**Background**

A consumer toy brand wants a two-wheeled talking robot for children from three years, to be made under contract and sold under several labels. It drives about the floor, talks, plays music, dances and answers to voice and touch. It should look like a small character with a lit face and arms.

**Goals**

- Drive at 0.2 m/s or more on indoor floors and turn on the spot.
- Stand by itself, switched on or off, on a slope of 8° facing any way. On level floors, starting, stopping and reversing must not tip it.
- Understand spoken commands, repeat speech and keep three recordings of 8 s.
- Respond to touch on the top and both sides of the head, and to one push control on the chest that ends any action.
- Survive a child pushing it along or turning a wheel by hand.

**Constraints**

- Volume: 200,000 a year.
- Size: at most 110 mm wide, 105 mm deep and 145 mm high.
- Mass: at most 360 g with cells.
- Supply: 4.5 V from replaceable AAA cells (IEC R03, up to 10.5 mm across and 44.5 mm long), drawing about 2 W while driving.
- Drop: 900 mm onto a hard floor.
- Child's push: 70 N on the face and on the chest control.
- Child's pull: 90 N lifting the head, 90 N on any loop a finger fits through, and 90 N forwards and 30 N sideways on an arm.
- Toy safety to ASTM F963. Cells must be reachable only with a tool, the cover's fastener must stay with the cover, and a cell put in backward must not be charged.
- Use: indoors and dry.

**Design reasoning**

## What the floor and the child ask

At 295 g the robot weighs 2.9 N. An 8° slope takes 2.9 × sin 8° = 0.40 N, and reaching full speed in 0.4 s takes another 0.17 N. On a 28 mm wheel radius that is 0.57 × 28 / 2 = 8 mN m per wheel. The child's loads are far larger, so pushes, pulls and the drop size the shells. The drive needs protection from hands more than it needs power.

## Standing up without balancing

| Choice | Taken | Rejected, and why |
|---|---|---|
| Support | Two driven wheels and a rear follower | Balancing on two wheels: it falls over when switched off |
| Follower | Fixed, crowned, 25 × 12 mm, skids in turns | Swivel: with 5 mm trail it sweeps 37 mm; the tail is about 31 mm wide inside |
| Motors | One above the other, facing opposite ways | End to end: 2 × 27.3 = 54.6 mm against 36 mm between the gear plates; the toy would be about 119 mm wide |
| Cells | Upright between the gear trains, leaning back 20° | Above the follower: a 52 mm tray on a 26 mm well reaches 78 mm, through the neck deck at 71.5 mm |

Nothing touches the floor ahead of the axle until the tail lifts, so mass belongs behind it. Motors, speaker and main board sit there. The head's wall grows from 2 to 3.4 mm toward the back, and the tail's wall is 3.5 mm. I estimate the centre of mass at 10.6 mm behind the axle and 56 mm up.

The tail then lifts at 9.81 × 10.6 / 56 = 1.9 m/s². The tyres could grip to three or four times that, so the controller must ramp every start, stop and reversal. A ramp of 0.4 s gives 0.23 / 0.4 = 0.6 m/s². Backing is held to half speed.

## From 8,000 rpm to a walking pace

The wheels are 56 mm across. A 130-size brushed motor runs at about 8,000 rpm, and 0.2 m/s needs 68 rpm, so the ratio may be 117 at most. Four spur stages of module 0.5 (10:30, 10:30, 10:32, 10:35) give 100.8, hence 79 rpm and 0.23 m/s. Three stages would need wheels of about 23 mm; the largest here is 17.5 mm on its pitch circle. A worm could save stages, but at a high reduction it locks when a child pushes the toy.

| At each wheel | mN m |
|---|---|
| Needed on the slope while speeding up | 8 |
| Motor, running / stalled (estimates) | 20 / 120 |
| Tyre skids under the toy's own weight | 23 |
| Clutch slips (estimate) | 140, range 110 to 180 |

The clutch is an acetal spider with four noses on spring arms, riding in 32 notches of the wheel hub. Even at its upper limit it keeps the force on the output teeth to 0.18 N m / 8.75 mm = 21 N when a child turns a wheel.

The axle runs directly in greased plastic bores about 11 mm apart. The tyre overhangs the outer bore by 7.7 mm, so 1.05 N on the wheel puts 1.8 N on a 4 × 4.7 mm bore, or 0.1 MPa. No bought bearing is needed, nor a seal on dry indoor floors.

## Cells that cannot be charged backward

Three cells lie in a removable cartridge whose terminals meet two spring clips. Through a notch in each plus contact a moulded step stands 0.5 mm proud. A correct cell's pip, 0.8 mm or more, passes above the step and touches; a reversed cell's flat end is held off and the series circuit stays open. The same step keys the contact sideways. An M2 screw, held in the cover by a retaining washer, closes the bay.

## Places a child pulls

- **Head.** Two posts of the front head shell pass through lugs on the body. A 90 N lift puts 45 N on each, 16.6 mm from the webs that tie it down: 747 N mm on a tube of about 8.1 / 5.7 mm, or 19 MPa.
- **Arms.** Each turns by hand through 18° on a 7 mm peg, held by a squeezed rubber foot. The 90 N forward pull acts 6.5 mm from the middle of the wall: 585 / 33.7 = 17 MPa. The 30 N side pull acts 22.5 mm out: 20 MPa.
- **Hose at the back.** A soft peg pressed in a hole would pull out. Each end is held from inside by a 3 × 12 screw whose 8 mm head bears on the shell's sleeve. That its thread holds in the soft peg at 90 N isn't shown; the pull-out force must be worked out for the chosen TPE.
- **Chest button.** It moves 1.1 mm and ends on its switch, which is bought for a 100 N push. Shelves on the gearbox back the board.

## Materials and processes at 200,000 a year

| Pieces | Material | Process | What it asks of the shape |
|---|---|---|---|
| Shells, cover, button, arms, gearbox, cartridge, hubs, caps, trim | ABS | Injection moulding | Draft, one main draw, few slides |
| Exhausts | ABS, chromed | Moulding, plating | Hollow pipes |
| Faceplate | PC, smoked | Injection moulding | Hooks formed through slots |
| Gears, clutch spider, follower | Acetal | Injection moulding | Teeth along the draw |
| Tyres, hose | TPE | Injection moulding | Tyre parted mid-tread |
| Microphone boot | Silicone | Compression moulding | Open cup |
| Cell contacts | Brass, nickelled | Stamping, bending | One strip thickness, 0.3 mm |
| Bay clips | Phosphor bronze | Stamping, bending | Bent past their seat for preload |
| Half axles, follower pin | Steel | Cold heading, knurling | Upset collar on the axle |
| Cell springs | Spring steel | Coiling | Nickelled for solder |
| Boards | FR4 | Etching, soldering | Flat, two screws each |
| Touch foils, foam pad | Copper, foam | Blanking, die cutting | Flat outlines |

Motors, speaker (32 mm, 8 ohm), microphone, lamps, switches, plugs, gear pins, arm pads, screws and cells are bought.

## Eleven wires through the neck

The main board stands in the head. Two supply, two switch, four motor and three chest leads pass a 12 mm wide slot in the deck, which is split at the body's seam so that looms are laid in. Speaker, lamps and three touch foils connect inside the head. Six plugs go to the board, no two alike. The hose carries nothing.

## Building it and getting back in

1. The rear body shell takes knob, switch, follower and exhausts.
2. The rear head shell, with speaker, board and ears, goes on it; then the hose.
3. The gearbox is built on the bench and laid in, and the chest closes over it.
4. Front head shell, eye mask and faceplate follow.
5. Each clutch spider is pressed on its axle against an anvil bar in the empty cell bay; tyres and caps follow.
6. The loaded cartridge and the cover go in last.

A user opens only the cell cover. For repair, a blade frees the faceplate's hooks, and the head's screws lie behind the mask.

## Check against the brief

| Target | Result | Verdict |
|---|---|---|
| 200,000 a year | Moulded, stamped and headed pieces | Suited; not costed |
| 110 × 105 × 145 mm | 100 × 95 × 130 mm | Met |
| 360 g | 295 g | Met |
| 0.2 m/s | 0.23 m/s | Met at 4.5 V and rated motor speed; slower as the cells run down, and missed below about 1.5 + 3 × 0.2 / 0.23 = 4.1 V, or 1.4 V a cell, since a motor of 4.5 V / 0.6 A = 7.5 ohm loses 1.5 V at its running 0.2 A. Open: a lower gear ratio, or the buyer's word on the voltage at which the speed counts |
| Turn on the spot | Follower drag of 0.3 × 0.79 N, 39 mm back, asks about 3 mN m per wheel | Met on hard floor; rugs to be tested |
| 8° slope | atan(10.6 / 56) = 10.7° | Tipping: met on the estimated centre of mass; rolling away to be tested |
| No tipping at starts, stops and reversing | 0.6 against 1.9 m/s² | Met with the ramp on a clear floor; the power switch bypasses it, but lies underneath, 6 mm above the floor, and is reached only with the toy lifted. Backed into a wall, it stays up on its runners by the sum below; to be tested |
| 4.5 V, 2 W driving | (2 × 0.2 + 0.04) A × 4.5 V = 2.0 W | Met; full sound and lamps raise it to 3.4 W |
| Cells up to 10.5 × 44.5 mm | Lanes 10.8 mm apart; 47.8 mm between contacts leaves 3.3 mm for a spring of 0.45 mm wire | Met |
| Speech, recordings, touch, chest control that ends any action | Microphone, flash memory, three foils, a button read by the controller | To be tested |
| Pushes and pulls | Up to 20 MPa in the pegs and posts worked above | Hose screws' hold to be worked out; all to be tested |
| Pushed along, hand-turned wheels | Tyres skid at 23 mN m; slip clutches | Tooth stress at 21 N to be worked out; both to be tested |
| 900 mm drop | 2.6 J | To be tested |
| Cell safety | Tool, held screw, 0.5 mm step | Met by shape; ASTM F963 to be tested |

The main weakness is backing into a wall. The hose touches first, 58 mm up, and 2.9 × 10.6 / 58 = 0.5 N of drive lifts the tail; on wheels and follower alone the robot would fall on its face. The brief rules that out, so the cell cover carries two runners, 1.8 mm thick and 2.5 mm clear of the floor. They land after a lean of 8°, 16 mm ahead of the axle, with the centre of mass 22 mm behind them and the wall's push 64 mm up. The tyres grip with 2 × 23 / 28 / (2.9 − 0.79) = 0.78 of their load, so 2.9 × 22 / (0.78 × 64 + 16) = 1.0 N stays on them: they skid, and the robot stays up. The runners have to be tested against a wall, in the drop and on rug edges, where they may catch. Facing down an 8° slope, the tail lifts at 9.81 × (10.6 / 56 × cos 8° − sin 8°) = 0.5 m/s², so a 0.6 m/s² stop there can set it on its runners, where it may stay until it drives on; the brief asks for safe stops on level floors only, but a ramp of 0.6 s, or 0.4 m/s², would prevent this too. Tipping over them takes 9.81 × (22 / 57 × cos 8° − sin 8°) = 2.4 m/s². The clutch's lower limit also lies under the stall torque, so some wheels will click when blocked.

design.py (build123d, millimetres) builds the pieces and their assembly, and ends with product, the parts list, where each made piece names the folder of its shop programs. Its other words: bodies: what moves as one, the first standing still; joins: how the copies of a body hold; joints: a tree, each at 0 in the pose drawn; holds_by: the pair that keeps a setting, or hand, or load; stops: copies that meet at the end of a range; couples: gears, screws, belts and cables; followers: pushed along until they touch; rolls: how it runs on the floor; cables: drawn only; order: each copy with the way it comes from, and how far; show: about six seconds of the product at work; along: threaded on before the wire is fixed; bends: pressed aside as the other moves; yearly: how many are made in a year; spec: the ratings, loads, sizes and flows of such a product; drives: what moves each axis. Part 1 of 3:

FILE: design.py
"""Two-wheeled talking toy robot. The face looks to -y; the origin lies on the floor under the middle of the axle."""
import functools
import math

from build123d import *


# ---------------------------------------------------------------- general
DRAFT = 0.6                                    # degrees, on bosses and ribs
SLOPE = math.tan(math.radians(DRAFT))
SCREW_D, SCREW_L = 2.2, 8                      # tapping screw, the same everywhere but in the hose
PILOT_D, CLEAR_D, BOSS_D = 1.7, 2.4, 4.5
WELL_D, WELL_WALL, WELL_FLOOR = 5, 1.2, 1.6    # sunk seats for screw heads
SPIGOT = 0.8                                   # a boss enters its mate by this much
GATE_ROOM = 0.4                                # left free for a gate's vestige
BOARD_T = 1.2
SIDES = (1, -1)                                # the robot's left, and its right

# ---------------------------------------------------------------- head
HEAD_WALL, BACK_WALL, BACK_WALL_Y = 2, 3.4, (20, 40)     # the wall grows toward the back between these y, which keeps the tail down
HEAD_RING = [(0.26, -1), (0.72, -0.96), (0.92, -0.8), (1.005, -0.36), (1, 0.18), (0.925, 0.8), (0.75, 0.955), (0.28, 1)]
HEAD_ROWS = [                                  # y, half width, bottom, top
    (-24, 44.6, 64.8, 130), (2, 44, 65.3, 129.2), (21, 43, 65.8, 127.4), (31, 42.2, 66.2, 125.2), (41, 39.8, 67.4, 120.7),
    (47.5, 35.5, 70, 114.5), (51.5, 28.5, 74.5, 107), (54, 18, 81, 100), (55.1, 6, 87.5, 93.5)]
FRONT_WALL = (2.8, 2.5)                        # the front shell's inside, from the brow's outline, at the bulkhead and behind the seam
BROW_Y, FACE_Y = HEAD_ROWS[0][0], -28          # widest line and front of the bezel
BEZEL_OUT = [(FACE_Y, 1.9), (-27.6, 1.1), (-26.3, 0.4), (BROW_Y, 0)]     # y, inset
BEZEL_IN = [(FACE_Y - 1, 2.3), (FACE_Y, 2.9), (-27.3, 3.3), (-22.5, 3.5)]
BULKHEAD_Y, BULKHEAD_T = BEZEL_IN[-1][0], 1.5
BULKHEAD_LEDGE, BULKHEAD_TAB, WINDOW_X = 7.4, 5.6, 34.2      # its rim, its tabs round the wells and its window's half width
SEAM_Y, CROWN_SEAM_Y, SEAM_STEP_Z, SEAM_RISE, SEAM_R = 2.5, -13, 115, 2.5, 2.5
LIP, HEAD_LIP = 1.5, 1                         # length and thickness of the outer lip
HEAD_SCREWS = [(s * x, z) for s in SIDES for x, z in ((12.5, 77.8), (32.5, 114))]     # x, z
HEAD_JOINT_Y = 17                              # where wells and posts meet
FACE_INSET, FACE_T, FACE_CROWN = 3.7, 1.6, 1.6
MASK_T = 0.8
HOOK_X, HOOK_W, HOOK_T, HOOK_BARB, HOOK_Y, HOOK_PLAY = 40, 10, 1.1, 0.8, -17, 0.25
EYE_X, EYE_Z = 27, 97.5
LED_D, LED_L = 10, 13.5
EAR_Z, EAR_RY, EAR_RZ, EAR_TOP, EAR_TOE = 93.2, 14.8, 13.5, 47, 2
EAR_CROWN_Y, EAR_CROWN_Z = 36, 26.5            # radii of its dome
EAR_FLANGE_X, EAR_FLANGE_T, EAR_FLANGE, EAR_FLOOR, EAR_RIB_Z = 38.2, 1.2, 1.6, 44.5, 10.6
PAD_Y, PAD_L, PAD_W, PAD_SEAT_Z, PAD_UNDER_Z = -6.5, 26, 8, 128.1, 126.6       # touch pad on the crown
FOIL_L, FOIL_W, FOIL_R, FOIL_T = 14, 6, 1.5, 0.1
GRILLE_Z, GRILLE_L, GRILLE_H, GRILLE_HOLE, GRILLE_PITCH = 101, 33, 10, 1.6, 3.2         # at the back
ARROW_Z, ARROW_W, ARROW_H, ARROW_DEPTH = 111, 8.5, 4.8, 0.3                  # sunk over the grille, point down
SPEAKER_Y, SPEAKER_Z, SPEAKER_D, SPEAKER_H, SPEAKER_SCREW_X = 41.6, 98, 32, 5.6, 21.4
GRILLE_T, CLAMP_T = 1.4, 1.6
FOAM_W, FOAM_R, FOAM_T, FOAM_SQUEEZED = 9, 2, 4, 2.7         # the pad behind the speaker
SOCKET_ROWS = [(44, 13, 69.6, 91), (52, 11, 70.4, 87.5), (55, 8.5, 71.5, 84), (56.5, 5, 74, 81.5)]      # swelling round the hose
SOCKET_FACE, SOCKET_LEAN = (53.3, 75.6), 36    # y, z and lean of its flat

# ---------------------------------------------------------------- body
WALL, AXLE_Z, BODY_X = 1.8, 28, 33.3
# z, half width at the seam, then x and depth of the drum's edge, of the valley and of the torso's corner, and depth in the middle
CHEST_ROWS = [
    (2.2, BODY_X, 33.1, 6.5, 28.5, 7, 22, 10.5, 12), (6, BODY_X, 33, 15, 28.5, 15.2, 22, 17.3, 18.3),
    (12, BODY_X, 32.9, 21.3, 28.5, 21.5, 22, 23, 23.7), (20, BODY_X, 32.8, 25.4, 28.5, 25.6, 22, 26.8, 27.5),
    (28, BODY_X, 32.8, 26.6, 28.5, 26.8, 22, 28, 28.6), (35, BODY_X, 32.8, 25.7, 28.5, 25.9, 22.5, 27.3, 28.1),
    (41, BODY_X, 32.8, 23.2, 28.5, 23.6, 23, 26, 27), (46, BODY_X, 32.9, 19.6, 28, 20.5, 24, 24.2, 25.5),
    (51, 33, 32.6, 13.5, 28, 16, 24.5, 22, 23.5), (56, 31.6, 31, 7, 28.3, 12.3, 24.5, 19.7, 21),
    (61, 29.9, 29.5, 6, 27.9, 10.7, 23.5, 17.2, 18.4), (65, 28.8, 28.5, 5, 27, 9.6, 22.6, 15.3, 16.5),
    (73, 27.6, 27.3, 4.5, 26, 8.5, 21.6, 13.4, 14.5)]
BACK_ROWS = [(*front[:2], *row) for front, row in zip(CHEST_ROWS, [
    (33.1, 6.5, 28.5, 8, 20, 11, 12), (33, 15, 28.5, 17.5, 20, 21, 22), (32.9, 21.5, 28.5, 24.5, 20, 28.5, 30),
    (32.8, 26, 28.8, 29.5, 20, 34.5, 36), (32.8, 27.8, 29, 32, 20, 37.5, 39.3), (32.8, 28.3, 29, 33, 20, 38.8, 40.6),
    (32.8, 28.3, 29, 33.3, 20, 39.4, 41.1), (32.8, 28, 29, 33.4, 20, 39.6, 41.3), (32.5, 27.6, 28.7, 33.5, 20, 39.8, 41.4),
    (31.1, 27, 28, 33.6, 20, 39.9, 41.5), (29.4, 26.6, 26.9, 33.7, 20, 40, 41.5), (28.3, 26.3, 26.1, 33.8, 19.6, 40, 41.5),
    (27.1, 25.6, 25, 33.6, 19, 39.8, 41.3)])]
NECK_ROW = -2                                  # the row at which the body enters the head
ARCH = [(0, 6.6), (14, 6.4), (23, 5.5), (28, 4.1), (33, 2), (37, -0.3)]      # x, z of the underside
ARCH_RISE = {-1: 0.025, 1: 0.012}              # toward the front and the rear
DECK_Z, DECK_T, NECK_BORE = 71.5, 1.6, 12
LUG_T, LUG_X, LUG_TOP, NECK_SCREW = 2.2, (6.9, 25.5, 37.6), 84, (21.5, 75.4)
FOOT_SCREW = (26.3, 10.6)                      # x, z, behind the cell cover
COLLAR_W, COLLAR_Z = 34, 62.6
CREASE_X, CREASE_Z = 30, 21
# The backpack and its hood
PACK_RING = [(0.4, -1), (0.82, -1), (1, -0.86), (1, -0.4), (1, 0.4), (1, 0.86), (0.82, 1), (0.4, 1)]
PACK_WALL, SPINE_Y = 3.5, 38.2                 # its wall, and the inside of the back above it
PACK_ROWS = [(12, 19.9, 7.1, 52.6), (35, 19.4, 7.5, 52), (42, 18.8, 8.6, 51), (45, 17.5, 11, 46.5), (47, 14, 15, 35), (47.6, 9, 19, 28)]
HOOD_ROWS = [(44, 7, 21.6, 27), (48.5, 6.8, 21.8, 26), (50, 6, 22, 24.5)]
BUTTON_RING = [(0.3, -1), (0.74, -0.95), (0.95, -0.72), (1, -0.25), (1, 0.25), (0.95, 0.72), (0.74, 0.95), (0.3, 1)]
BUTTON_X, BUTTON_Z, BUTTON_H, BUTTON_PROUD = 16, 49.5, 19.6, 0.4
STOP_X, STOP_T, STOP_L, STOP_GAP = 5.9, 1.4, 5, 1.7      # two legs, so far off the board, end its tilt under a push at the edge, after the switch has closed
DIMPLE_PITCH, DIMPLE_Z, DIMPLE_D = 4.6, 43.4, 1.4
MIC_Z, PORT_L, PORT_H, PORT_SLOT = 26.2, 7.4, 2.2, 3.6
MIC_SEAT_Y, MIC_D, MIC_H, BOOT_D, BOOT_LIP = -25.8, 6, 2.7, 8, 0.8
COVER_X, COVER_TOP, COVER_R, COVER_GAP = 30.2, 16.3, 9, 0.2
SLOT_COUNT, SLOT_PITCH, SLOT_W, SLOT_Y, SLOT_TOP = 12, 3.6, 1.7, (-23.2, -13), 14.6
SLOT_DEPTH, SLOT_FLOOR = 1.4, 1                # blind, so that no wire reaches the cells
RUNNER_X, RUNNER_T = 24, 1.8                   # two runners under the cover catch the robot when its tail lifts
RUNNER = [(-19.2, 5.5, 3), (-13, 7, 3), (-16.7, 13.5, 5.7)]      # y, z and radius of their outline, 2.5 clear of the floor
GRIP_L, GRIP_Z, GRIP_H = 29, 17.5, 2.6         # window over the cover, in which its tongue shows
TONGUE_Y, TONGUE_T = -23.6, 1.3
LEDGE_X, LEDGE_Y, LEDGE_Z, NOSE_T, NOSE_GRIP, NOSE_PLAY = 21.6, -22.1, (16.7, 18.2), 1.6, 1.5, 0.2       # the cover's two hooks
COVER_SCREW_Y, COVER_SEAT_Z, COVER_EAR_W, COVER_EAR_Z, NUT_Z = 3.8, 7.6, 8, 9.2, 10.6
ARM_AT, ARM_DROOP, ARM_L, ARM_HEEL, ARM_R, SHOULDER_R, ARM_WALL = (31.2, 0, 61), 3, 22.5, 1, 5, 5.3, 1.5
ARM_RANGE = (-6, 12)                           # set by hand: degrees down, from the head to the pocket's floor
ARM_POCKET_R, ARM_POCKET_WALL, ARM_PEG_D, ARM_FLANGE_D, ARM_FLANGE_T = 5.6, 1.8, 7, 10.6, 1.7
ARM_PAD_D, ARM_PAD_H, ARM_PAD_Z, ARM_PAD_RIM = 7, 3, 19.6, 0.8               # a rubber foot, squeezed by 0.55, holds the arm with some 60 N mm
ARM_PINS = (-1, -18)
HOSE_Y, HOSE_Z, HOSE_R, HOSE_D, HOSE_PITCH, HOSE_COLLAR = 44, 58.5, 18.8, 8, 1.6, 11.5       # at the back
HOSE_FOOT, HOSE_FOOT_LEAN = (46.4, 40.6), -10  # y, z and lean of its seat on the backpack
HOSE_PEG, HOSE_SLEEVE, HOSE_CATCH = 6, 8.6, (43.4, 40.6)                     # pegs in sleeves, whose inner ends lie at these y
HOSE_SCREW_D, HOSE_SCREW_L, HOSE_SCREW_HEAD, HOSE_PILOT = 3, 12, 8, 2.2      # a washer head bears on each sleeve
PIPE_X, PIPE_D, PIPES = 24, 8, [(35, 44), (25.7, 43), (16.4, 40.5)]          # z, and y of the tip
PIPE_BORE, PIPE_BAND = 5.2, 3
FOLLOWER_Y, FOLLOWER_R, FOLLOWER_W, FORK_X, FORK_GAP, FORK_CHEEK = 39, 12.5, 12, 7.5, 1.1, 3.2     # at the back
FOLLOWER_RIBS, FOLLOWER_GROOVE = 44, (0.5, 0.2)          # across its tread
SWITCH_X, SWITCH_Y, SWITCH_TRAVEL, KNOB_L, KNOB_W = 15, 16.8, 2, 5, 4.8                # underneath
KNOB_Z, SWITCH_Z, SWITCH_BODY = 8.7, 10.6, (8.6, 4.2, 3.6)
KNOB_ROOM, KNOB_WING, SWITCH_PLAY = KNOB_L + SWITCH_TRAVEL + 0.7, 1.1, 0.1

# ---------------------------------------------------------------- wheels (z along the axle, from the robot's middle)
TYRE_R, TYRE_Z, TYRE_RIBS, TYRE_GROOVE = AXLE_Z, (35.3, 43.1), 70, (0.9, 0.55)
TYRE_GRIP, SPLINES, SPLINE_W, SPLINE_H = 0.04, 10, 1.6, 0.8      # splines on the rim carry the torque
RIM_R, RIM_T, HUB_Z, HUB_FLANGE_R, HUB_WEB = 25.3, 1.3, 34.3, 26.4, 1.5
CATCHES, CATCH_W, BEAD = 6, 8, 0.45            # catches in the rim hold the cap's bead
CAP_R, CAP_EDGE_Z, CAP_TOP, CAP_WALL = 26.9, 44, 50, 1.6
DASH_R, DASH_L, DASH_W, LENS_R, LENS_L, LENS_W = 21.5, 6.4, 1.7, 19.5, 26, 3.8
AXLE_D, JOURNAL_D, AXLE_COLLAR_D, AXLE_PLAY = 4, 3.5, 5.6, 0.2
AXLE_ENDS, AXLE_KNURLS, AXLE_GRIP = (18.15, 41.5), [(23.5, 27.5), (35.3, 41)], 0.05
# Slip clutch: four noses on spring arms ride out of the hub's notches at 0.14 N m (0.11 to 0.18 with friction); the arms then bear 27 MPa.
CLUTCH_Z, CLUTCH_END, CLUTCH_BEARING, CLUTCH_BOSS, CLUTCH_PLAY = (37.1, 41.6), 45, 7, 9.4, 0.1
CLUTCH_ARM_R, CLUTCH_ARM_T, CLUTCH_SPOKE = 16, 1, 3
CLUTCH_NOSE_AT, CLUTCH_ARM_END = 45, 58        # degrees either side of a spoke
NOTCHES, NOTCH_R, NOTCH_RAMP, NOTCH_LIFT, NOTCH_RING_R = 32, 17.1, 30, 0.7, 19.1
FOLLOWER_PIN_D, FOLLOWER_PIN_X, FOLLOWER_KNURL = 2, 10.5, (7.7, 10)

# ---------------------------------------------------------------- gearbox
# Its own frame: origin on the axle, y up the cell bay, x to the rear, z along the axle. Gears and axles run in plastic-safe grease.
# Cells and motors lie as far back as the shell lets them.
BAY_LEAN = 20
BAY_X, BAY_Y, BAY_Z, BAY_WALL = (-7.4, 5.4), (-14, 39.1), 18, 1.4
BAY_LEAD, LEAD_SLOPE = 0.9, math.tan(math.radians(30))                       # the chamfer round the bay's mouth
PLATE_Z, CASE_Z, CASE_WALL, LID_T, LID_TOP = 19.4, 26.2, 1.2, 1.4, 30.65
LID_FALL = [(40, 4.5), (34, 2.1), (15, 0), (0, 0)]       # radius from the axle, and how far the cover falls away from the shell there
MODULE, SHIFT, BACKLASH = 0.5, 0.3, 0.1
PINION_TEETH, WHEEL_TEETH = 10, (30, 30, 32, 35)
GEAR_SIZES = {30: (0.35, 1.3, 5.6), 32: (1, 1.5, 6)}     # by its teeth: hub, wheel's face and whole length
GEAR_GAP, GEAR_PLAY, FIRST_WHEEL_Z = 0.75, 0.12, 19.9     # between the wheels' faces; on the pin
WHEEL_Z = [FIRST_WHEEL_Z + sum(GEAR_SIZES[teeth][1] + GEAR_GAP for teeth in WHEEL_TEETH[:k]) for k in range(4)]
GEAR_Z = [z - GEAR_SIZES[teeth][0] for z, teeth in zip(WHEEL_Z, WHEEL_TEETH[:3])]
PIN_D, PIN_L, PIN_Z, PIN_BOSS, PLAY = 1.5, 10, (17.4, 19.3, 20.5), 3.6, 0.15
THRUST_D = 2.8                                 # the cover's bosses end so small that they miss the pinions' gate marks
FIRST_PIN, SECOND_PIN_R, MOTOR_SPREAD = (13.8, 18), 18.2, 68                 # the motors lie that many degrees either side of x from the first pin
MOTOR_D, MOTOR_FLATS, MOTOR_L, MOTOR_SHAFT = 20.1, 15.1, 25, 5.5             # FA-130 can, short shaft
MOTOR_NOSE, MOTOR_TAIL, MOTOR_END_PLAY = (6.15, 1.7), (9.9, 2.3), 0.15       # its two bosses: diameter, length
MOTOR_Z, MOTOR_GRIP = 17.6, 0.04               # its face lies on a pad; nose and flats are pressed in
LID_SCREWS, HALF_SCREWS = [(9.7, -8.9), (-13.5, 18.3)], [(-12, -7.2), (12.6, 39.8)]
PLATE_OUTLINE = [(-9.3, -13.7), (5, -13.7), (6.5, -18.2), (15.2, -15), (13, -8), (22.6, -0.6), (25.4, 5), (25.4, 31), (22.6, 36.4), (12, 40.9), (-9.3, 40.9)]
SHELF_Z, SHELF_X, SHELF_GAP, FINGER_X = 50.5, 4.5, 0.15, 12.4     # the back stop of the button board, and the finger that shuts the switch in
TRUNNION_D, TRUNNION_END, STAY_D, STAY_Z = 7.2, 33.9, 3.6, 45
CLIP_W, CLIP_T, CLIP_R, CLIP_STUDS, STUD_D, STUD_HEAD = 5, 0.25, 0.75, (30.3, 33), 1.6, (2.6, 0.5)
CLIP_FREE, TAG_Y, TAG_L, TAG_HOLE = 13, 27.9, 4, (1.3, 1)       # degrees past its seat, for 2 N; the solder tag, and its hole from the end

# ---------------------------------------------------------------- cartridge
CELL_D, CELL_L, CELL_PITCH, CELL_Z = 10.3, 44.3, 10.8, 6.6                   # AAA cell, IEC R03, whose pip is 0.8 high at least
TRAY_X, TRAY_Y, TRAY_H, TRAY_WALL, TRAY_AT = 17.6, 26.2, 12.2, 1.1, (5, 8.4)
CONTACT_Y, CONTACT_T, CONTACT_H, CONTACT_R, CONTACT_X, LINK_L, LINK_R = 24.2, 0.3, 9, 0.3, 16.5, 19.2, 1
LIP_H, LIP_ASIDE = 1.1, 3.4                    # the lips before the contacts stay that far aside of each cell's axis, clear of its shoulder
# Under each cell's pip a step passes through a notch in the contact. It keys the contact sideways, and holds a reversed cell's flat end off it.
STEP_W, STEP_H, STEP_PROUD = 1.2, 3.1, 0.5     # less proud than the shortest pip
STEP_PLAY, STEP_LEAD = 0.2, 0.5                # round it in the notch, and the chamfer at the notch's mouth
TRAY_LEAD = 0.7                                # the chamfer on the tray's nose
RETURN_H, RETURN_Y = 2, (-22, 24.4)            # the minus terminal's back is cut down to that height between these places
GUARD_X, GUARD_H, GUARD_Y = (-15.5, -14.3), 3.8, (-21, 21.5)                 # and lies behind this rib, away from the cell's can
SPRING_D, SPRING_WIRE, SPRING_FREE = 5.4, 0.45, 6.5
SPRING_L = 2 * (CONTACT_Y - CONTACT_T) - CELL_L
PAD_FACE_Y = TRAY_Y + 0.15 + CONTACT_T         # the terminals' outer legs

# ---------------------------------------------------------------- boards
MAIN_SIZE, MAIN_AT, MAIN_HOLES = (58, 36), (0, 29.2, 100.8), [(-23.5, 14.5), (23.5, -14.5)]
# JST series: pitch, hole, pin, the socket's reach past its end pins, its two sides, its height, and the height with the plug
SERIES = {"PH": (2, 0.75, 0.6, 1.95, (-2.8, 1.7), 6, 8), "ZH": (1.5, 0.73, 0.5, 1.5, (-2.2, 1.3), 4.5, 5.6)}
PLUGS = {"supply": ("PH", 2, (-25, -14)), "motors": ("PH", 4, (-10.5, -14)), "chest": ("PH", 3, (11.5, -14)), "head": ("PH", 5, (-11, 14)),
         "eyes": ("ZH", 4, (17, 14)), "switch": ("ZH", 2, (-18.75, -14))}         # no two are alike
EYE_SIZE, EYE_HOLES, LED_PITCH = (67, 13), [(-14, 0), (14, 0)], 2.159
EYE_PADS = [(x, -3) for x in (-4.5, -1.5, 1.5, 4.5)]
KEY_SIZE, KEY_AT, KEY_HOLES, KEY_SWITCH = (46, 13), (0, -13.3, 47.5), [(-20, 0), (20, 0)], (0, 2)
KEY_PADS = [(-3, -4.2), (3, -4.2), (6, -4.2)]  # key, ground, and the microphone's return
TACT_W, TACT_BODY, TACT_H, TACT_TRAVEL, TACT_PRELOAD = 6, 3.1, 5, 1.3, 0.2      # a long-travel switch, held in by the preload
BUTTON_TRAVEL, PLUNGER_Z = TACT_TRAVEL - TACT_PRELOAD, TACT_H - TACT_PRELOAD    # the switch ends the button's stroke, and is bought for a push of 100 N


# ================================================================ shapes that several pieces use
def rod(start, end, d, d_end=None):
    """A cylinder or cone between two points."""
    start, end = Vector(start), Vector(end)
    place, length = Plane(start, z_dir=end - start), (end - start).length
    return Solid.make_cylinder(d / 2, length, place) if d_end is None else Solid.make_cone(d / 2, d_end / 2, length, place)


def post(tip, root, d, draft=DRAFT):
    """A boss of diameter d at its tip, drafted to its root."""
    return rod(tip, root, d, d + 2 * math.tan(math.radians(draft)) * (Vector(root) - Vector(tip)).length)


def pilot(mouth, floor):
    """A drafted hole for a tapping screw, at its size in the middle of the screw's grip."""
    d = PILOT_D + SLOPE * SCREW_L
    return rod(mouth, floor, d, d - 2 * SLOPE * (Vector(floor) - Vector(mouth)).length)


def block(xs, ys, zs):
    return Solid.make_box(*(abs(b - a) for a, b in (xs, ys, zs)), Plane([min(v) for v in (xs, ys, zs)]))


def rib(xs, ys, zs, pull=1):
    """A box that holds its size at the first value along the pull (0, 1, 2 for x, y, z), drafted to the second."""
    spans, ends = [xs, ys, zs], []
    a, b = (k for k in range(3) if k != pull)
    for level in spans[pull]:
        more, corners = SLOPE * abs(level - spans[pull][0]), []
        for i, j in ((0, 0), (1, 0), (1, 1), (0, 1)):
            corner = {pull: level, a: sorted(spans[a])[i] + more * (2 * i - 1), b: sorted(spans[b])[j] + more * (2 * j - 1)}
            corners.append([corner[k] for k in range(3)])
        ends.append(Wire.make_polygon(corners))
    return Solid.make_loft(ends, ruled=True)


def side_prism(points, xs):
    """An outline in y and z, drawn along x."""
    return Solid.extrude(Face(Wire.make_polygon([(xs[0], y, z) for y, z in points])), (xs[1] - xs[0], 0, 0))


def belt(circles, z, more=0.0):
    """The taut outline round circles (x, y, radius), given anticlockwise."""
    circles = [(Vector(x, y, z), r + more) for x, y, r in circles]
    normals = [math.atan2((q - p).Y, (q - p).X) - math.acos((r - s) / (q - p).length) for (p, r), (q, s) in zip(circles, circles[1:] + circles[:1])]
    on = lambda circle, angle: circle[0] + Vector(math.cos(angle), math.sin(angle)) * circle[1]
    edges = []
    for k, circle in enumerate(circles):
        start, sweep = normals[k - 1], (normals[k] - normals[k - 1]) % math.tau
        edges.append(Edge.make_three_point_arc(*(on(circle, start + sweep * f) for f in (0, 0.5, 1))))
        edges.append(Edge.make_line(on(circle, normals[k]), on(circles[(k + 1) % len(circles)], normals[k])))
    return Wire(edges)


def pad(circles, tip, root, more=0.0, place=Plane.XY):
    """That outline as a solid, true at the level tip and drafted to the level root."""
    ends = [belt(circles, tip, more), belt(circles, root, more + SLOPE * abs(root - tip))]
    return Solid.make_loft([place * end for end in ends], ruled=True)


def front_pad(circles, tip, root, more=0.0):
    """The same for circles (x, z, radius), drawn along y."""
    return pad(circles, -tip, -root, more, Plane.XZ)


def oblong(length, width, x=0.0, y=0.0):
    return [(x - (length - width) / 2, y, width / 2), (x + (length - width) / 2, y, width / 2)]


def rounded(length, width, r, x=0.0, y=0.0):
    return [(x + i * (length / 2 - r), y + j * (width / 2 - r), r) for i, j in ((-1, -1), (1, -1), (1, 1), (-1, 1))]


def turned(points):
    """A solid of revolution about z from (radius, z) corners."""
    return Solid.revolve(Face(Wire.make_polygon([(r, 0, z) for r, z in points])), 360, Axis.Z)


def eased(rows, count):
    """Rows at even steps, on curves that pass through the given ones and never overshoot them."""
    steps = [math.hypot(b[0] - a[0], max(abs(v - u) for u, v in zip(a[1:], b[1:]))) for a, b in zip(rows, rows[1:])]
    rates = [[(v - u) / h for u, v in zip(a, b)] for a, b, h in zip(rows, rows[1:], steps)]
    slopes = [rates[0], *([2 * p * q / (p + q) if p * q > 0 else 0 for p, q in zip(a, b)] for a, b in zip(rates, rates[1:])), rates[-1]]
    out = []
    for i in range(count):
        s, k = i * sum(steps) / (count - 1), 0
        while k < len(steps) - 1 and s > steps[k]:
            s, k = s - steps[k], k + 1
        t, h = s / steps[k], steps[k]
        out.append([(1 + 2 * t) * (1 - t) ** 2 * a + t * (1 - t) ** 2 * h * p + t * t * (3 - 2 * t) * b + t * t * (t - 1) * h * q
                    for a, b, p, q in zip(rows[k], rows[k + 1], slopes[k], slopes[k + 1])])
    return out


def sunk(net, depth):
    """Sections (level, anticlockwise corners) moved into their solid by depth, square to its skin."""
    out = []
    for k, (level, points) in enumerate(net):
        (h0, below), (h1, above) = net[max(k - 1, 0)], net[min(k + 1, len(net) - 1)]
        sides = [(b - a).normalized().cross(Vector(0, 0, 1)) for a, b in zip(points, points[1:] + points[:1])]
        mitres = [(a + b) / (1 + a.dot(b)) for a, b in zip(sides[-1:] + sides, sides)]
        slopes = [m.normalized().dot(b - a) / (h1 - h0) for m, a, b in zip(mitres, below, above)]
        mean = sum(slopes) / len(slopes)
        lift = depth * mean / math.hypot(1, mean)
        out.append((level + lift, [p - m * (depth * math.hypot(1, s) - s * lift) for p, m, s in zip(points, mitres, slopes)]))
    return out


def curve(corners):
    """The smooth curve that a polygon guides."""
    spans = len(corners) - 3
    return Edge.make_bspline(corners, [0] * 3 + [k / spans for k in range(spans + 1)] + [1] * 3, 3)


def ring_corners(ring, half, bottom, top):
    return [Vector(half * u, (bottom + top) / 2 + (top - bottom) / 2 * v) for u, v in ring + [(-u, v) for u, v in ring[::-1]]]


def ring_wire(y, corners):
    start = (corners[0] + corners[-1]) / 2
    return Wire([curve([(p.X, y, p.Y) for p in (start, *corners, start)])])


def pod_net(rows, ring, depth=0.0, count=14):
    return sunk([(y, ring_corners(ring, *sizes)) for y, *sizes in eased(rows, count)], depth)


def pod(rows, ring, depth=0.0, count=14):
    """A cushion-shaped body along y through rows (y, half width, bottom, top), its skin sunk by depth."""
    return Solid.make_loft([ring_wire(*section) for section in pod_net(rows, ring, depth, count)])


def torso_corners(row):
    z, half, *pairs, middle = row
    right = [(half, -20), (half, 0), *zip(pairs[::2], pairs[1::2]), (0.4 * pairs[4], middle)]
    return z, [Vector(*p) for p in right + [(-x, y) for x, y in right[::-1]]]


def torso_curve(z, corners, way, past=0.0):
    seam, edge, valley, corner, middle = corners[1:6]
    seam, edge = Vector(seam.X, -past), Vector(min(edge.X, seam.X - 0.2 - 0.008 * edge.Y), edge.Y)      # the sides keep their draft
    right = [seam, (seam + edge) / 2, seam + (edge - seam) * 0.9, edge, edge + (valley - edge) * 0.35, valley, corner, middle]
    return curve([(p.X, way * p.Y, z) for p in right] + [(-p.X, way * p.Y, z) for p in right[::-1]])


@functools.cache
def torso(way, depth=0.0):
    """Drum and torso in front of the seam (-1) or behind it (1). Sunk by depth, it runs a little past the seam."""
    net = [torso_corners(row) for row in eased(CHEST_ROWS if way < 0 else BACK_ROWS, 16)]
    lines = [torso_curve(z, corners, way, 0.5 * (depth > 0)) for z, corners in sunk(net, depth)]
    return Solid.make_loft([Wire([line, Edge.make_line(line @ 1, line @ 0)]) for line in lines])


@functools.cache
def arch(way, lift=0.0):
    """All that lies under the body's arched underside."""
    def section(y):
        top = [Vector(x, way * y, z + lift + y * ARCH_RISE[way]) for x, z in [(-x, z) for x, z in ARCH[:0:-1]] + ARCH]
        down = Vector(0, 0, -15)
        return Wire([Edge.make_spline(top), *Wire.make_polygon([top[-1], top[-1] + down, top[0] + down, top[0]], close=False).edges()])
    return Solid.make_loft([section(-5), section(60)], ruled=True)


def over_deck(way, drop=0.0):
    return side_prism([(way * y, DECK_Z - drop - y * SLOPE + up) for y, up in ((-5, 0), (60, 0), (60, 20), (-5, 20))], (-40, 40))


def strip_section(points, thickness, radius):
    """The section of a bent strip: its one face runs through the points, the metal lies to the left."""
    points = [Vector(*p) for p in points]
    ways = [(b - a).normalized() for a, b in zip(points, points[1:])]
    left = lambda way: Vector(-way.Y, way.X)
    faces = []
    for off in (0, thickness):
        at, edges = points[0] + left(ways[0]) * off, []
        for corner, a, b in zip(points[1:], ways, ways[1:]):
            hand, turn = math.copysign(1, a.cross(b).Z), math.acos(a.dot(b))
            reach = radius + thickness * (hand > 0)
            centre = corner - a * reach * math.tan(turn / 2) + left(a) * hand * reach
            start, middle, end = (centre - left(w) * (hand * reach - off) for w in (a, (a + b).normalized(), b))
            edges += [Edge.make_line(at, start), Edge.make_three_point_arc(start, middle, end)]
            at = end
        faces.append(edges + [Edge.make_line(at, points[-1] + left(ways[-1]) * off)])
    caps = [Edge.make_line(faces[0][k] @ -k, faces[1][k] @ -k) for k in (0, -1)]
    return Face(Wire(faces[0] + faces[1] + caps))


# ================================================================ head
@functools.cache
def head(depth=0.0):
    return pod(HEAD_ROWS, HEAD_RING, depth)


def face_outline(y, inset):
    _, half, bottom, top = HEAD_ROWS[0]
    return ring_wire(y, ring_corners(HEAD_RING, half - inset, bottom + inset, top - inset))


def face_loft(rows, ruled=False):
    return Solid.make_loft([face_outline(*row) for row in rows], ruled)


def before_seam(more=0.0):
    """All that lies in front of the head's stepped seam."""
    step = [(SEAM_Y + more, SEAM_STEP_Z + more), (CROWN_SEAM_Y + more, SEAM_STEP_Z + SEAM_RISE + more)]
    front = side_prism([(SEAM_Y + more, 55), *step, (CROWN_SEAM_Y + more, 140), (-50, 140), (-50, 55)], (-60, 60))
    return front.fillet(SEAM_R, front.edges().filter_by(Axis.X).filter_by_position(Axis.Z, 100, 130))


def neck_opening(more=0.25):
    """The opening under the head in which the top of the body stands."""
    halves = []
    for way, rows in ((-1, CHEST_ROWS), (1, BACK_ROWS)):
        _, *sizes = rows[NECK_ROW]
        halves.append(torso_curve(*torso_corners((60, *(size + more for size in sizes))), way))
    return Solid.extrude(Face(Wire(halves)), (0, 0, DECK_Z + more - 60))


def ear_place(side):
    """An ear's frame: z points outward, x to the rear."""
    return Plane((0, SEAM_Y, EAR_Z), (0, 1, 0), (side, 0, 0)).location


def ear_oval(more, zs):
    return Solid.extrude(Face(Wire([Edge.make_ellipse(EAR_RY + more, EAR_RZ + more, Plane.XY.offset(zs[0]))])), (0, 0, zs[1] - zs[0]))


def ear_seats(more=0.12):
    seat = ear_oval(more, (EAR_FLANGE_X, 52)) + ear_oval(EAR_FLANGE + more, (EAR_FLANGE_X - more, EAR_FLANGE_X + EAR_FLANGE_T + more))
    return [ear_place(side) * seat for side in SIDES]


def ear_ribs(root_y):
    """Ribs whose slots hold the ears' flanges."""
    return [rib((s * 35.2, s * 46), (SEAM_Y, root_y), (z - 0.75, z + 0.75)) for s in SIDES for z in (EAR_Z - EAR_RIB_Z, EAR_Z + EAR_RIB_Z)]


def face_dome(depth=0.0):
    """The ball of which the faceplate is a part."""
    radius = 47 ** 2 / (2 * FACE_CROWN)
    apex = BULKHEAD_Y - MASK_T - FACE_T - FACE_CROWN + depth
    with BuildPart() as dome:
        with BuildSketch():
            with BuildLine():
                RadiusArc((0, apex), (55, apex + radius - math.sqrt(radius ** 2 - 55 ** 2)), -radius)
                Polyline((55, apex + radius - math.sqrt(radius ** 2 - 55 ** 2)), (55, 0), (0, 0), (0, apex))
            make_face()
        revolve(axis=Axis.Y)
    return Pos(0, 0, EYE_Z) * dome.part


def hook_slots():
    """The hooks' ways through the bulkhead, each with a channel for the blade that frees it."""
    return [rib((s * (HOOK_X - HOOK_T - HOOK_BARB - 0.2), s * (HOOK_X + out)), (BROW_Y, HOOK_Y + 1), (EYE_Z - half, EYE_Z + half))
            for s in SIDES for out, half in ((0.03, HOOK_W / 2 + 0.2), (0.9, 1.2))]


def hook_notches(more=0.0):
    """The slots in the faceplate's edge, over its hooks."""
    ys, half = (HOOK_Y + HOOK_PLAY + more, FACE_Y - 12), HOOK_W / 2 + more
    flared = half + (ys[0] - ys[1]) * math.tan(math.radians(3))
    wedge = side_prism([(ys[0], EYE_Z - half), (ys[0], EYE_Z + half), (ys[1], EYE_Z + flared), (ys[1], EYE_Z - flared)], (-50, 50))
    return [wedge & rib((s * (HOOK_X - more), s * 60), ys, (EYE_Z - HOOK_W, EYE_Z + HOOK_W)) for s in SIDES]


def eye_window():
    """The opening in the bulkhead; tabs from its ledge carry the wells."""
    inner_y, tabs = BULKHEAD_Y + BULKHEAD_T, []
    for x, z in HEAD_SCREWS:
        root = (x, z - 20) if z < EYE_Z else (x + math.copysign(14, x), z + 14)
        tabs.append(front_pad([(x, z, BULKHEAD_TAB), (*root, BULKHEAD_TAB + 3)], inner_y + 2, BROW_Y - 1))
    return (face_loft([(BROW_Y, BULKHEAD_LEDGE + 0.05), (inner_y + 1, BULKHEAD_LEDGE)], True) & rib((-WINDOW_X, WINDOW_X), (BROW_Y, 0), (60, 135))) - tabs


def head_wells(more=0.0):
    return [post((x, HEAD_JOINT_Y - WELL_FLOOR + more, z), (x, BROW_Y, z), WELL_D + 2 * more) for x, z in HEAD_SCREWS]


@functools.cache
def make_front_head():
    inner_y = BULKHEAD_Y + BULKHEAD_T
    with BuildPart() as room:
        add(face_loft(zip((inner_y, SEAM_Y + 5), FRONT_WALL), True))
        add(ear_ribs(BROW_Y), mode=Mode.SUBTRACT)
        for x, z in HEAD_SCREWS[::2]:          # webs tie the wells that carry the body to the floor
            add([rib((x + dx - 0.6, x + dx + 0.6), (-16.6, BROW_Y), (60, z)) for dx in (-2.4, 2.4)], mode=Mode.SUBTRACT)
        for s in SIDES:                        # catches for the faceplate's hooks
            add(rib((s * (HOOK_X - 0.3), s * 46), (HOOK_Y, BROW_Y), (EYE_Z - 4, EYE_Z + 4)), mode=Mode.SUBTRACT)
    with BuildPart() as shell:
        add(head())
        add(before_seam() + (before_seam(LIP) & head(HEAD_LIP + 0.1)), mode=Mode.INTERSECT)
        add(face_loft(BEZEL_OUT))
        add(face_loft(BEZEL_IN, True), mode=Mode.SUBTRACT)
        add(room.part, mode=Mode.SUBTRACT)
        add([neck_opening(), *ear_seats(), *hook_slots()], mode=Mode.SUBTRACT)
        add(eye_window(), mode=Mode.SUBTRACT)
        add([post((x, HEAD_JOINT_Y + SPIGOT, z), (x, inner_y - 0.5, z), WELL_D + 2 * WELL_WALL) for x, z in HEAD_SCREWS])
        add(head_wells(), mode=Mode.SUBTRACT)
        for x, z in HEAD_SCREWS:
            add(rod((x, HEAD_JOINT_Y, z), (x, HEAD_JOINT_Y + 1, z), BOSS_D + 0.15, BOSS_D + 0.45), mode=Mode.SUBTRACT)
            add(rod((x, 0, z), (x, HEAD_JOINT_Y + 1, z), CLEAR_D), mode=Mode.SUBTRACT)
    return shell.part


def leaning(y, z, lean):
    """A frame on a face that looks to the rear, and down by lean; z points out of it."""
    return Plane((0, y, z), (1, 0, 0), (0, math.cos(math.radians(lean)), -math.sin(math.radians(lean))))


def grille_window(more=0.1):
    return front_pad(oblong(GRILLE_L, GRILLE_H, 0, GRILLE_Z), 57, SPEAKER_Y + GRILLE_T / 2, more)


def crown_recess(more=0.1):
    return pad(rounded(PAD_L, PAD_W, 2, 0, PAD_Y), PAD_SEAT_Z, 150, more)


def hose_hole(z, catch_y):
    """The drafted hole for a peg of the hose."""
    return post((0, catch_y - 0.5, z), (0, 58, z), HOSE_PEG + 0.1)


def hose_sleeve(z, catch_y):
    return post((0, catch_y, z), (0, 58, z), HOSE_SLEEVE)


def arrow():
    ends = [Wire.make_polygon([(0, y, ARROW_Z - 2 * m), (ARROW_W / 2 + 2 * m, y, ARROW_Z + ARROW_H + m), (-ARROW_W / 2 - 2 * m, y, ARROW_Z + ARROW_H + m)]) for y, m in ((42, -0.1), (56, 0.1))]
    return Solid.make_loft(ends, ruled=True) - head(ARROW_DEPTH)


REAR_POSTS = [(x, HEAD_JOINT_Y, z, 12) for x, z in HEAD_SCREWS]              # x, y of the tip, z, depth of the pilot
REAR_POSTS += [(x, MAIN_AT[1], MAIN_AT[2] + y, 10) for x, y in MAIN_HOLES]
REAR_POSTS += [(s * SPEAKER_SCREW_X, SPEAKER_Y + GRILLE_T, SPEAKER_Z, 6.2) for s in SIDES]


@functools.cache
def make_rear_head():
    with BuildPart() as socket:
        add(pod(SOCKET_ROWS, BUTTON_RING, count=6))
        split(bisect_by=leaning(*SOCKET_FACE, SOCKET_LEAN), keep=Keep.BOTTOM)
    sections, (start, end) = [], BACK_WALL_Y
    for (y, thin), (y_thick, thick) in zip(*(pod_net(HEAD_ROWS, HEAD_RING, wall) for wall in (HEAD_WALL, BACK_WALL))):
        share = min(max((y - start) / (end - start), 0), 1)
        sections.append(ring_wire(y + (y_thick - y) * share, [p + (q - p) * share for p, q in zip(thin, thick)]))
    with BuildPart() as room:
        add(Solid.make_loft(sections))
        add(post((0, SPEAKER_Y + GRILLE_T + 0.3, SPEAKER_Z), (0, 30, SPEAKER_Z), SPEAKER_D + 3.4))
        add(ear_ribs(50), mode=Mode.SUBTRACT)
        add([post((x, y, z), (x, 58, z), BOSS_D) for x, y, z, _ in REAR_POSTS], mode=Mode.SUBTRACT)
        add(hose_sleeve(SOCKET_FACE[1], HOSE_CATCH[0]), mode=Mode.SUBTRACT)
        add(rib((-FOIL_L / 2 - 6.5, FOIL_L / 2 + 6.5), (CROWN_SEAM_Y + LIP, 30), (PAD_UNDER_Z, 135)), mode=Mode.SUBTRACT)
    with BuildPart() as shell:
        add(head())
        add(socket.part)
        add(before_seam() + (before_seam(LIP + 0.2) & head(HEAD_LIP)) + block((-60, 60), (-50, BROW_Y + 2), (55, 140)), mode=Mode.SUBTRACT)
        add(room.part, mode=Mode.SUBTRACT)
        add([neck_opening(), *ear_seats(), grille_window(), arrow(), crown_recess(), hose_hole(SOCKET_FACE[1], HOSE_CATCH[0])], mode=Mode.SUBTRACT)
        add([pilot((x, y, z), (x, y + depth, z)) for x, y, z, depth in REAR_POSTS], mode=Mode.SUBTRACT)
    return shell.part


@functools.cache
def make_faceplate():
    back_y = BULKHEAD_Y - MASK_T
    with BuildPart() as plate:
        add(face_loft([(FACE_Y - 1, FACE_INSET + 0.1), (back_y, FACE_INSET)], True))
        add(face_dome(), mode=Mode.INTERSECT)
        add(face_dome(FACE_T) & face_loft([(FACE_Y, FACE_INSET + 1.4), (back_y + 1, FACE_INSET + 1.3)], True), mode=Mode.SUBTRACT)
        with BuildSketch(Plane.XY.offset(EYE_Z - HOOK_W / 2)) as hook:       # hooks with a lead-in of 25 degrees
            Polygon((HOOK_X - HOOK_T - 0.25, back_y - 1.5), (HOOK_X + HOOK_BARB, back_y - 1.5), (HOOK_X + HOOK_BARB, HOOK_Y + 0.7),
                    (HOOK_X - 0.2, HOOK_Y + 2.8), (HOOK_X - HOOK_T, HOOK_Y + 2.8), align=None)
            mirror(about=Plane.YZ)
        hooks = extrude(amount=HOOK_W, dir=(0, 0, 1), mode=Mode.PRIVATE)
        add(hooks & rib((-50, 50), (HOOK_Y + 4, FACE_Y), (EYE_Z - HOOK_W / 2 + 0.3, EYE_Z + HOOK_W / 2 - 0.3)))
        add(hook_notches(), mode=Mode.SUBTRACT)
    return plate.part


EYE_BOARD_Y = BULKHEAD_Y - MASK_T + LED_L - 0.7        # its face toward the lamps

@functools.cache
def make_eye_mask():
    front_y = BULKHEAD_Y - MASK_T
    with BuildPart() as mask:
        add(face_loft([(front_y, FACE_INSET + 0.05), (BULKHEAD_Y, FACE_INSET)], True))
        split(bisect_by=Plane.XY.offset(mask.part.bounding_box().min.Z + GATE_ROOM))
        for s in SIDES:
            add(block((s * (HOOK_X - HOOK_T - HOOK_BARB - 0.2), s * 46), (front_y - 1, BULKHEAD_Y + 1), (EYE_Z - HOOK_W / 2 - 0.15, EYE_Z + HOOK_W / 2 + 0.15)), mode=Mode.SUBTRACT)
            add(post((s * EYE_X, EYE_BOARD_Y - 2.5, EYE_Z), (s * EYE_X, BULKHEAD_Y, EYE_Z), LED_D + 3))
            add(rod((s * EYE_X, EYE_BOARD_Y, EYE_Z), (s * EYE_X, front_y - 1, EYE_Z), LED_D + 0.3, LED_D + 0.8), mode=Mode.SUBTRACT)
        for x, _ in EYE_HOLES:
            add(post((x, EYE_BOARD_Y, EYE_Z), (x, BULKHEAD_Y, EYE_Z), BOSS_D))
            add(pilot((x, EYE_BOARD_Y, EYE_Z), (x, BULKHEAD_Y + 0.3, EYE_Z)), mode=Mode.SUBTRACT)
    return mask.part


def ear_dome(depth=0.0, seam=0.0):
    """A barrel about x, whose crown is the ear's; seam is the depth of the line across it."""
    top, axis_z = EAR_TOP - depth, EAR_TOP - EAR_CROWN_Z
    end = top - EAR_CROWN_Y + math.sqrt(EAR_CROWN_Y ** 2 - 18 ** 2)
    with BuildPart() as dome:
        with BuildSketch(Plane.XZ):
            with BuildLine():
                ThreePointArc((-18, end), (0, top), (18, end))
                Polyline((18, end), (18, axis_z), (-18, axis_z), (-18, end))
            make_face()
            if seam:
                Polygon((0, top - seam), (2 * seam, top + seam), (-2 * seam, top + seam), align=None, mode=Mode.SUBTRACT)
        revolve(axis=Axis((0, 0, axis_z), (1, 0, 0)), revolution_arc=120)
    return dome.part.rotate(Axis((0, 0, axis_z), (1, 0, 0)), -60).rotate(Axis((0, 0, top), (0, 1, 0)), EAR_TOE)


def ear_loft(more, tip, root):
    ends = [Wire([Edge.make_ellipse(EAR_RY + m, EAR_RZ + m, Plane.XY.offset(z))]) for z, m in ((tip, more - SLOPE * abs(tip - root)), (root, more))]
    return Solid.make_loft(ends, ruled=True)


@functools.cache
def make_ear():
    with BuildPart() as ear:
        add(ear_loft(0, EAR_TOP + 1, EAR_FLANGE_X + 0.5))
        add(ear_dome(seam=0.15), mode=Mode.INTERSECT)
        add(ear_oval(EAR_FLANGE, (EAR_FLANGE_X, EAR_FLANGE_X + EAR_FLANGE_T)))
        add(ear_loft(-1.4, EAR_FLOOR, EAR_FLANGE_X - 1) & ear_dome(1.5), mode=Mode.SUBTRACT)
    return ear.part


@functools.cache
def make_crown_pad():
    with BuildPart() as crown:
        add(pad(rounded(PAD_L, PAD_W, 2, 0, PAD_Y), 132, PAD_SEAT_Z))
        add(head(-0.1), mode=Mode.INTERSECT)
    return crown.part


@functools.cache
def make_touch_foil():
    with BuildPart() as foil:
        with BuildSketch():
            RectangleRounded(FOIL_L, FOIL_W, FOIL_R)
        extrude(amount=FOIL_T)
    return foil.part


def grille_holes():
    rows = [(-1, 8), (0, 9), (1, 8)]
    return [((k - (count - 1) / 2) * GRILLE_PITCH, GRILLE_Z + row * GRILLE_PITCH * 0.75) for row, count in rows for k in range(count)]


@functools.cache
def make_speaker_grille():
    back_y = SPEAKER_Y + GRILLE_T
    with BuildPart() as grille:
        add(grille_window(0) & head())
        with BuildSketch(Plane.XZ.offset(-back_y)):    # the speaker's seat
            with Locations((0, SPEAKER_Z)):
                Circle(SPEAKER_D / 2 + 1.4)
                SlotCenterToCenter(2 * SPEAKER_SCREW_X, 7)
                with Locations(*[(s * SPEAKER_SCREW_X, 0) for s in SIDES]):
                    Circle(CLEAR_D / 2, mode=Mode.SUBTRACT)
        extrude(amount=GRILLE_T)
        with BuildSketch(Plane.XZ.offset(-SPEAKER_Y)):
            with Locations((0, SPEAKER_Z)):
                Circle(SPEAKER_D / 2 + 1.4)
                Circle(SPEAKER_D / 2 + 0.15, mode=Mode.SUBTRACT)
        extrude(amount=1.5)
        add(front_pad(oblong(GRILLE_L, GRILLE_H, 0, GRILLE_Z), 57, SPEAKER_Y - 0.01, -1.2) & head(1.4), mode=Mode.SUBTRACT)
        add([rod((x, back_y, z), (x, 58, z), GRILLE_HOLE) for x, z in grille_holes()], mode=Mode.SUBTRACT)
    return grille.part


CLAMP_Z = SPEAKER_H + FOAM_SQUEEZED


@functools.cache
def make_foam_pad():                           # squeezed by a third in its place, but drawn as cut
    with BuildPart() as foam:
        with BuildSketch():
            RectangleRounded(FOAM_W, FOAM_W, FOAM_R)
        extrude(amount=FOAM_T)
    return foam.part


@functools.cache
def make_speaker_clamp():                      # z = 0 on the grille's ears
    with BuildPart() as clamp:
        with BuildSketch(Plane.XY.offset(CLAMP_Z)):
            SlotCenterToCenter(2 * SPEAKER_SCREW_X, WELL_D + 3.4)
        extrude(amount=CLAMP_T)
        for s in SIDES:
            x = s * SPEAKER_SCREW_X
            add(post((x, 0, 0), (x, 0, CLAMP_Z), WELL_D + 2 * WELL_WALL))
            add(post((x, 0, GRILLE_T), (x, 0, CLAMP_Z + CLAMP_T), WELL_D), mode=Mode.SUBTRACT)
            add(rod((x, 0, 0), (x, 0, SPEAKER_H), CLEAR_D), mode=Mode.SUBTRACT)
    return clamp.part


# ================================================================ body
def cover_outline(more=0.0, ys=(2, -35)):
    """The cell cover as seen from the front, drawn along y."""
    x = COVER_X - COVER_R - 0.2
    return front_pad([(-x - 0.9, -8, COVER_R), (x + 0.9, -8, COVER_R), (x - 0.3, COVER_TOP - COVER_R - 0.3, COVER_R), (-x + 0.3, COVER_TOP - COVER_R - 0.3, COVER_R)], *ys, more)


def button_outline(more=0.0, ys=(-30, -12)):
    rows = [(y, BUTTON_X + m, BUTTON_Z - BUTTON_H / 2 - m, BUTTON_Z + BUTTON_H / 2 + m) for y, m in ((y, more + (y + 24) * 2 * SLOPE) for y in ys)]
    return pod(rows, BUTTON_RING, count=2)


def lens(length, height, z, ys):
    """An arch on a straight sill, drawn along y; it hangs down if height is negative."""
    def section(y, more):
        left, right = Vector(-length / 2 - 4 * more, y, z - math.copysign(more, height)), Vector(length / 2 + 4 * more, y, z - math.copysign(more, height))
        up = Vector(0, 0, height + 2 * math.copysign(more, height))
        across = right - left
        return Wire([curve([left, left + across * 0.06 + up * 0.7, left + across * 0.3 + up, right - across * 0.3 + up, right - across * 0.06 + up * 0.7, right]), Edge.make_line(right, left)])
    return Solid.make_loft([section(ys[0], 0), section(ys[1], SLOPE * abs(ys[1] - ys[0]))], ruled=True)


def arm_place(side):
    return Pos(side * ARM_AT[0], *ARM_AT[1:]) * Rot(ARM_DROOP, 0, 0) * Rot(0, 0 if side > 0 else 180, 0)


def arm_pockets(more=0.0):
    """The hollows in which the arms swing; their floors end the arms' range."""
    x, _, z = ARM_AT
    ends = lambda s: [Plane.XZ * belt([(s * x, z - drop, r + more), (s * x, z, r + more)], -y) for y, drop, r in ((1, 0.1, ARM_POCKET_R), (-25, 5.4, ARM_POCKET_R + 0.3))]
    return [Solid.make_loft(ends(s), ruled=True) for s in SIDES]


def arm_bores(more=0.15):
    """The bearings of the arms' pegs, half in each shell."""
    return [rod((s * 22, *ARM_AT[1:]), (s * 27, *ARM_AT[1:]), ARM_PEG_D + 2 * more) for s in SIDES]


def gearbox_notches(more=0.1):
    """Half-round seats at the seam for the gearbox's trunnions and stays."""
    return [rod((s * 30, 0, z), (s * 35, 0, z), d + 2 * more) for s in SIDES for z, d in ((AXLE_Z, TRUNNION_D), (STAY_Z, STAY_D))]


def neck_bore(way, more=0.0):
    """Half of the wires' way through the deck."""
    end, r = way * (4 if way < 0 else 14), NECK_BORE / 2 + more
    return Solid.extrude(Face(belt([(0, -way * 6, r + 1.2), (0, end, r)], DECK_Z - 3)), (0, 0, 5))


def neck_lugs(way):
    """Upright lugs on the deck. The head's lower wells pass through them, and their wings hold its floor down."""
    (inner, outer, wing), foot = LUG_X, DECK_Z - 1
    with BuildPart() as lugs:
        with BuildSketch(Plane.XZ):
            lug = Polygon((inner, foot), (wing, foot), (wing, foot + 5), (outer - 3, LUG_TOP), (inner, LUG_TOP), align=None)
            fillet(lug.vertices().group_by(Axis.Y)[-1], 4)
            with Locations(HEAD_SCREWS[0]):
                Circle(WELL_D / 2 + WELL_WALL + 0.3, mode=Mode.SUBTRACT)
            mirror(about=Plane.YZ)
        extrude(amount=LUG_T, dir=(0, way, 0))
        add(face_loft([(y, FRONT_WALL[1] + 0.35) for y in (-5, 5)], True), mode=Mode.INTERSECT)
    return lugs.part


BODY_SCREWS = [(s * x, z) for s in SIDES for x, z in (NECK_SCREW, FOOT_SCREW)]
KEY_BOARD_Y = KEY_AT[1] - BOARD_T              # its face toward the button


@functools.cache
def chest_skin():
    return torso(-1) - arch(-1) - over_deck(-1)


@functools.cache
def chest_room(depth=WALL):
    return torso(-1, depth) - arch(-1, depth) - over_deck(-1, depth * DECK_T / WALL)


@functools.cache
def make_front_body():
    foot_x, foot_z = FOOT_SCREW
    with BuildPart() as room:
        add(chest_room())
        add(arm_pockets(ARM_POCKET_WALL), mode=Mode.SUBTRACT)
        add(post((0, MIC_SEAT_Y + MIC_H + BOOT_LIP, MIC_Z), (0, -31, MIC_Z), BOOT_D + 2.2), mode=Mode.SUBTRACT)
        add([post((x, KEY_BOARD_Y, KEY_AT[2]), (x, -28, KEY_AT[2]), BOSS_D) for x, _ in KEY_HOLES], mode=Mode.SUBTRACT)
        add([rib((s * (foot_x - 3.6), s * 35), (0, -28), (foot_z - 3.4, foot_z + 3.4)) for s in SIDES], mode=Mode.SUBTRACT)
    with BuildPart() as doorway:
        add(cover_outline(COVER_GAP))
        add([block((s * (foot_x - 3.6), s * 35), (-LUG_T, 3), (foot_z - 3.4, foot_z + 3.4)) for s in SIDES], mode=Mode.SUBTRACT)
    crease_y = -math.sqrt(26.75 ** 2 - (AXLE_Z - CREASE_Z) ** 2)
    along = Vector(0, CREASE_Z - AXLE_Z, -crease_y).normalized() * 9
    with BuildPart() as shell:
        add(chest_skin())
        add(arm_pockets(), mode=Mode.SUBTRACT)
        add(lens(COLLAR_W, COLLAR_Z - 66, 66, (-10, -22)) - torso(-1, 0.4), mode=Mode.SUBTRACT)
        for s in SIDES:
            middle = Vector(s * CREASE_X, crease_y - 0.55, CREASE_Z - 0.15)
            add(rod(middle - along, middle + along, 2), mode=Mode.SUBTRACT)
        add(room.part, mode=Mode.SUBTRACT)
        add(doorway.part, mode=Mode.SUBTRACT)
        add([rib((s * (LEDGE_X - 2.5), s * (LEDGE_X + 2.5)), (LEDGE_Y, -28), LEDGE_Z) & torso(-1, WALL / 2) for s in SIDES])
        add([button_outline(0.25), lens(GRIP_L, GRIP_H, GRIP_Z, (-22, -30)), neck_bore(-1), *gearbox_notches()], mode=Mode.SUBTRACT)
        add(arm_bores(), mode=Mode.SUBTRACT)
        add(front_pad(oblong(PORT_L, PORT_H, 0, MIC_Z), -27.9, -30), mode=Mode.SUBTRACT)
        add(front_pad(oblong(PORT_SLOT, PORT_H - 0.4, 0, MIC_Z), MIC_SEAT_Y + 1, -30), mode=Mode.SUBTRACT)
        add(post((0, MIC_SEAT_Y, MIC_Z), (0, -20, MIC_Z), BOOT_D - 0.04), mode=Mode.SUBTRACT)
        add([pilot((x, KEY_BOARD_Y, KEY_AT[2]), (x, KEY_AT[1] - SCREW_L - 0.5, KEY_AT[2])) for x, _ in KEY_HOLES], mode=Mode.SUBTRACT)
        add(neck_lugs(-1))
        for x, z in BODY_SCREWS:
            add(rod((x, -SPIGOT, z), (x, 0.2, z), BOSS_D + 0.15, BOSS_D + 0.45), mode=Mode.SUBTRACT)
            add(rod((x, -LUG_T - 0.5, z), (x, 0, z), CLEAR_D), mode=Mode.SUBTRACT)
    return shell.part


def fork_room(more=0.0):
    """The follower's well, open below."""
    r, half = FOLLOWER_R + FORK_GAP + more, FORK_X - 0.15 + more
    well = Solid.extrude(Face(Plane.YZ.offset(-12) * belt([(FOLLOWER_Y, FOLLOWER_R, r), (FOLLOWER_Y, -20, r + 0.6)], 0)), (24, 0, 0))
    return well & rib((-half, half), (0, 70), (30, -15), 2)


def fork_housing(wall):
    r, cheek = FOLLOWER_R + FORK_GAP + wall, FORK_CHEEK * wall / WALL
    hump = Solid.extrude(Face(Plane.YZ.offset(-15) * belt([(FOLLOWER_Y, FOLLOWER_R, r), (FOLLOWER_Y, -20, r + 0.6), (70, -20, r + 0.6), (70, FOLLOWER_R, r + 0.6)], 0)), (30, 0, 0))
    return hump & rib((-FORK_X - cheek, FORK_X + cheek), (20, 60), (-5, 40))


def switch_window(more=0.0):
    return pad(rounded(KNOB_ROOM, KNOB_W + 0.4, 0.5, SWITCH_X, SWITCH_Y), KNOB_Z + 0.5, -15, more)


def cover_notch(more=0.0):
    """The notch in the floor for the cell cover's ear."""
    r = COVER_EAR_W / 2 + COVER_GAP + more
    return Solid.extrude(Face(belt([(0, -6, r + 0.6), (0, COVER_SCREW_Y + GATE_ROOM, r)], 4)), (0, 0, 6))


def shoulder_notches(more=0.0):
    r = ARM_POCKET_R + more
    outline = belt([(-6, ARM_AT[2], r + 0.15), (ARM_HEEL, ARM_AT[2], r)], 0)
    return [Solid.extrude(Face(Plane.YZ.offset(s * (ARM_AT[0] - r)) * outline), (s * 9, 0, 0)) for s in SIDES]


def pipe_posts(d, short=0.0):
    """Hollow posts that carry the top and the bottom pipe."""
    return [(s * PIPE_X, z, tip - 2.5 - short, d) for s in SIDES for z, tip in PIPES[::2]]


def follower_pin_way(more=0.0):
    """The pin's seats, and the hole in the backpack through which it is pressed home."""
    at = lambda x: (x, FOLLOWER_Y, FOLLOWER_R)
    return rod(at(-12), at(12), FOLLOWER_PIN_D - 0.05 + 2 * more) + rod(at(11), at(60), FOLLOWER_PIN_D + 0.4 + 2 * more)


@functools.cache
def back_room(depth=WALL):
    spine = block((-40, 40), (SPINE_Y + WALL - depth, 60), (0, 80))
    return (torso(1, depth) - spine + pod(PACK_ROWS, PACK_RING, depth * PACK_WALL / WALL, 10)) - arch(1, depth) - over_deck(1, depth * DECK_T / WALL) - fork_housing(depth)
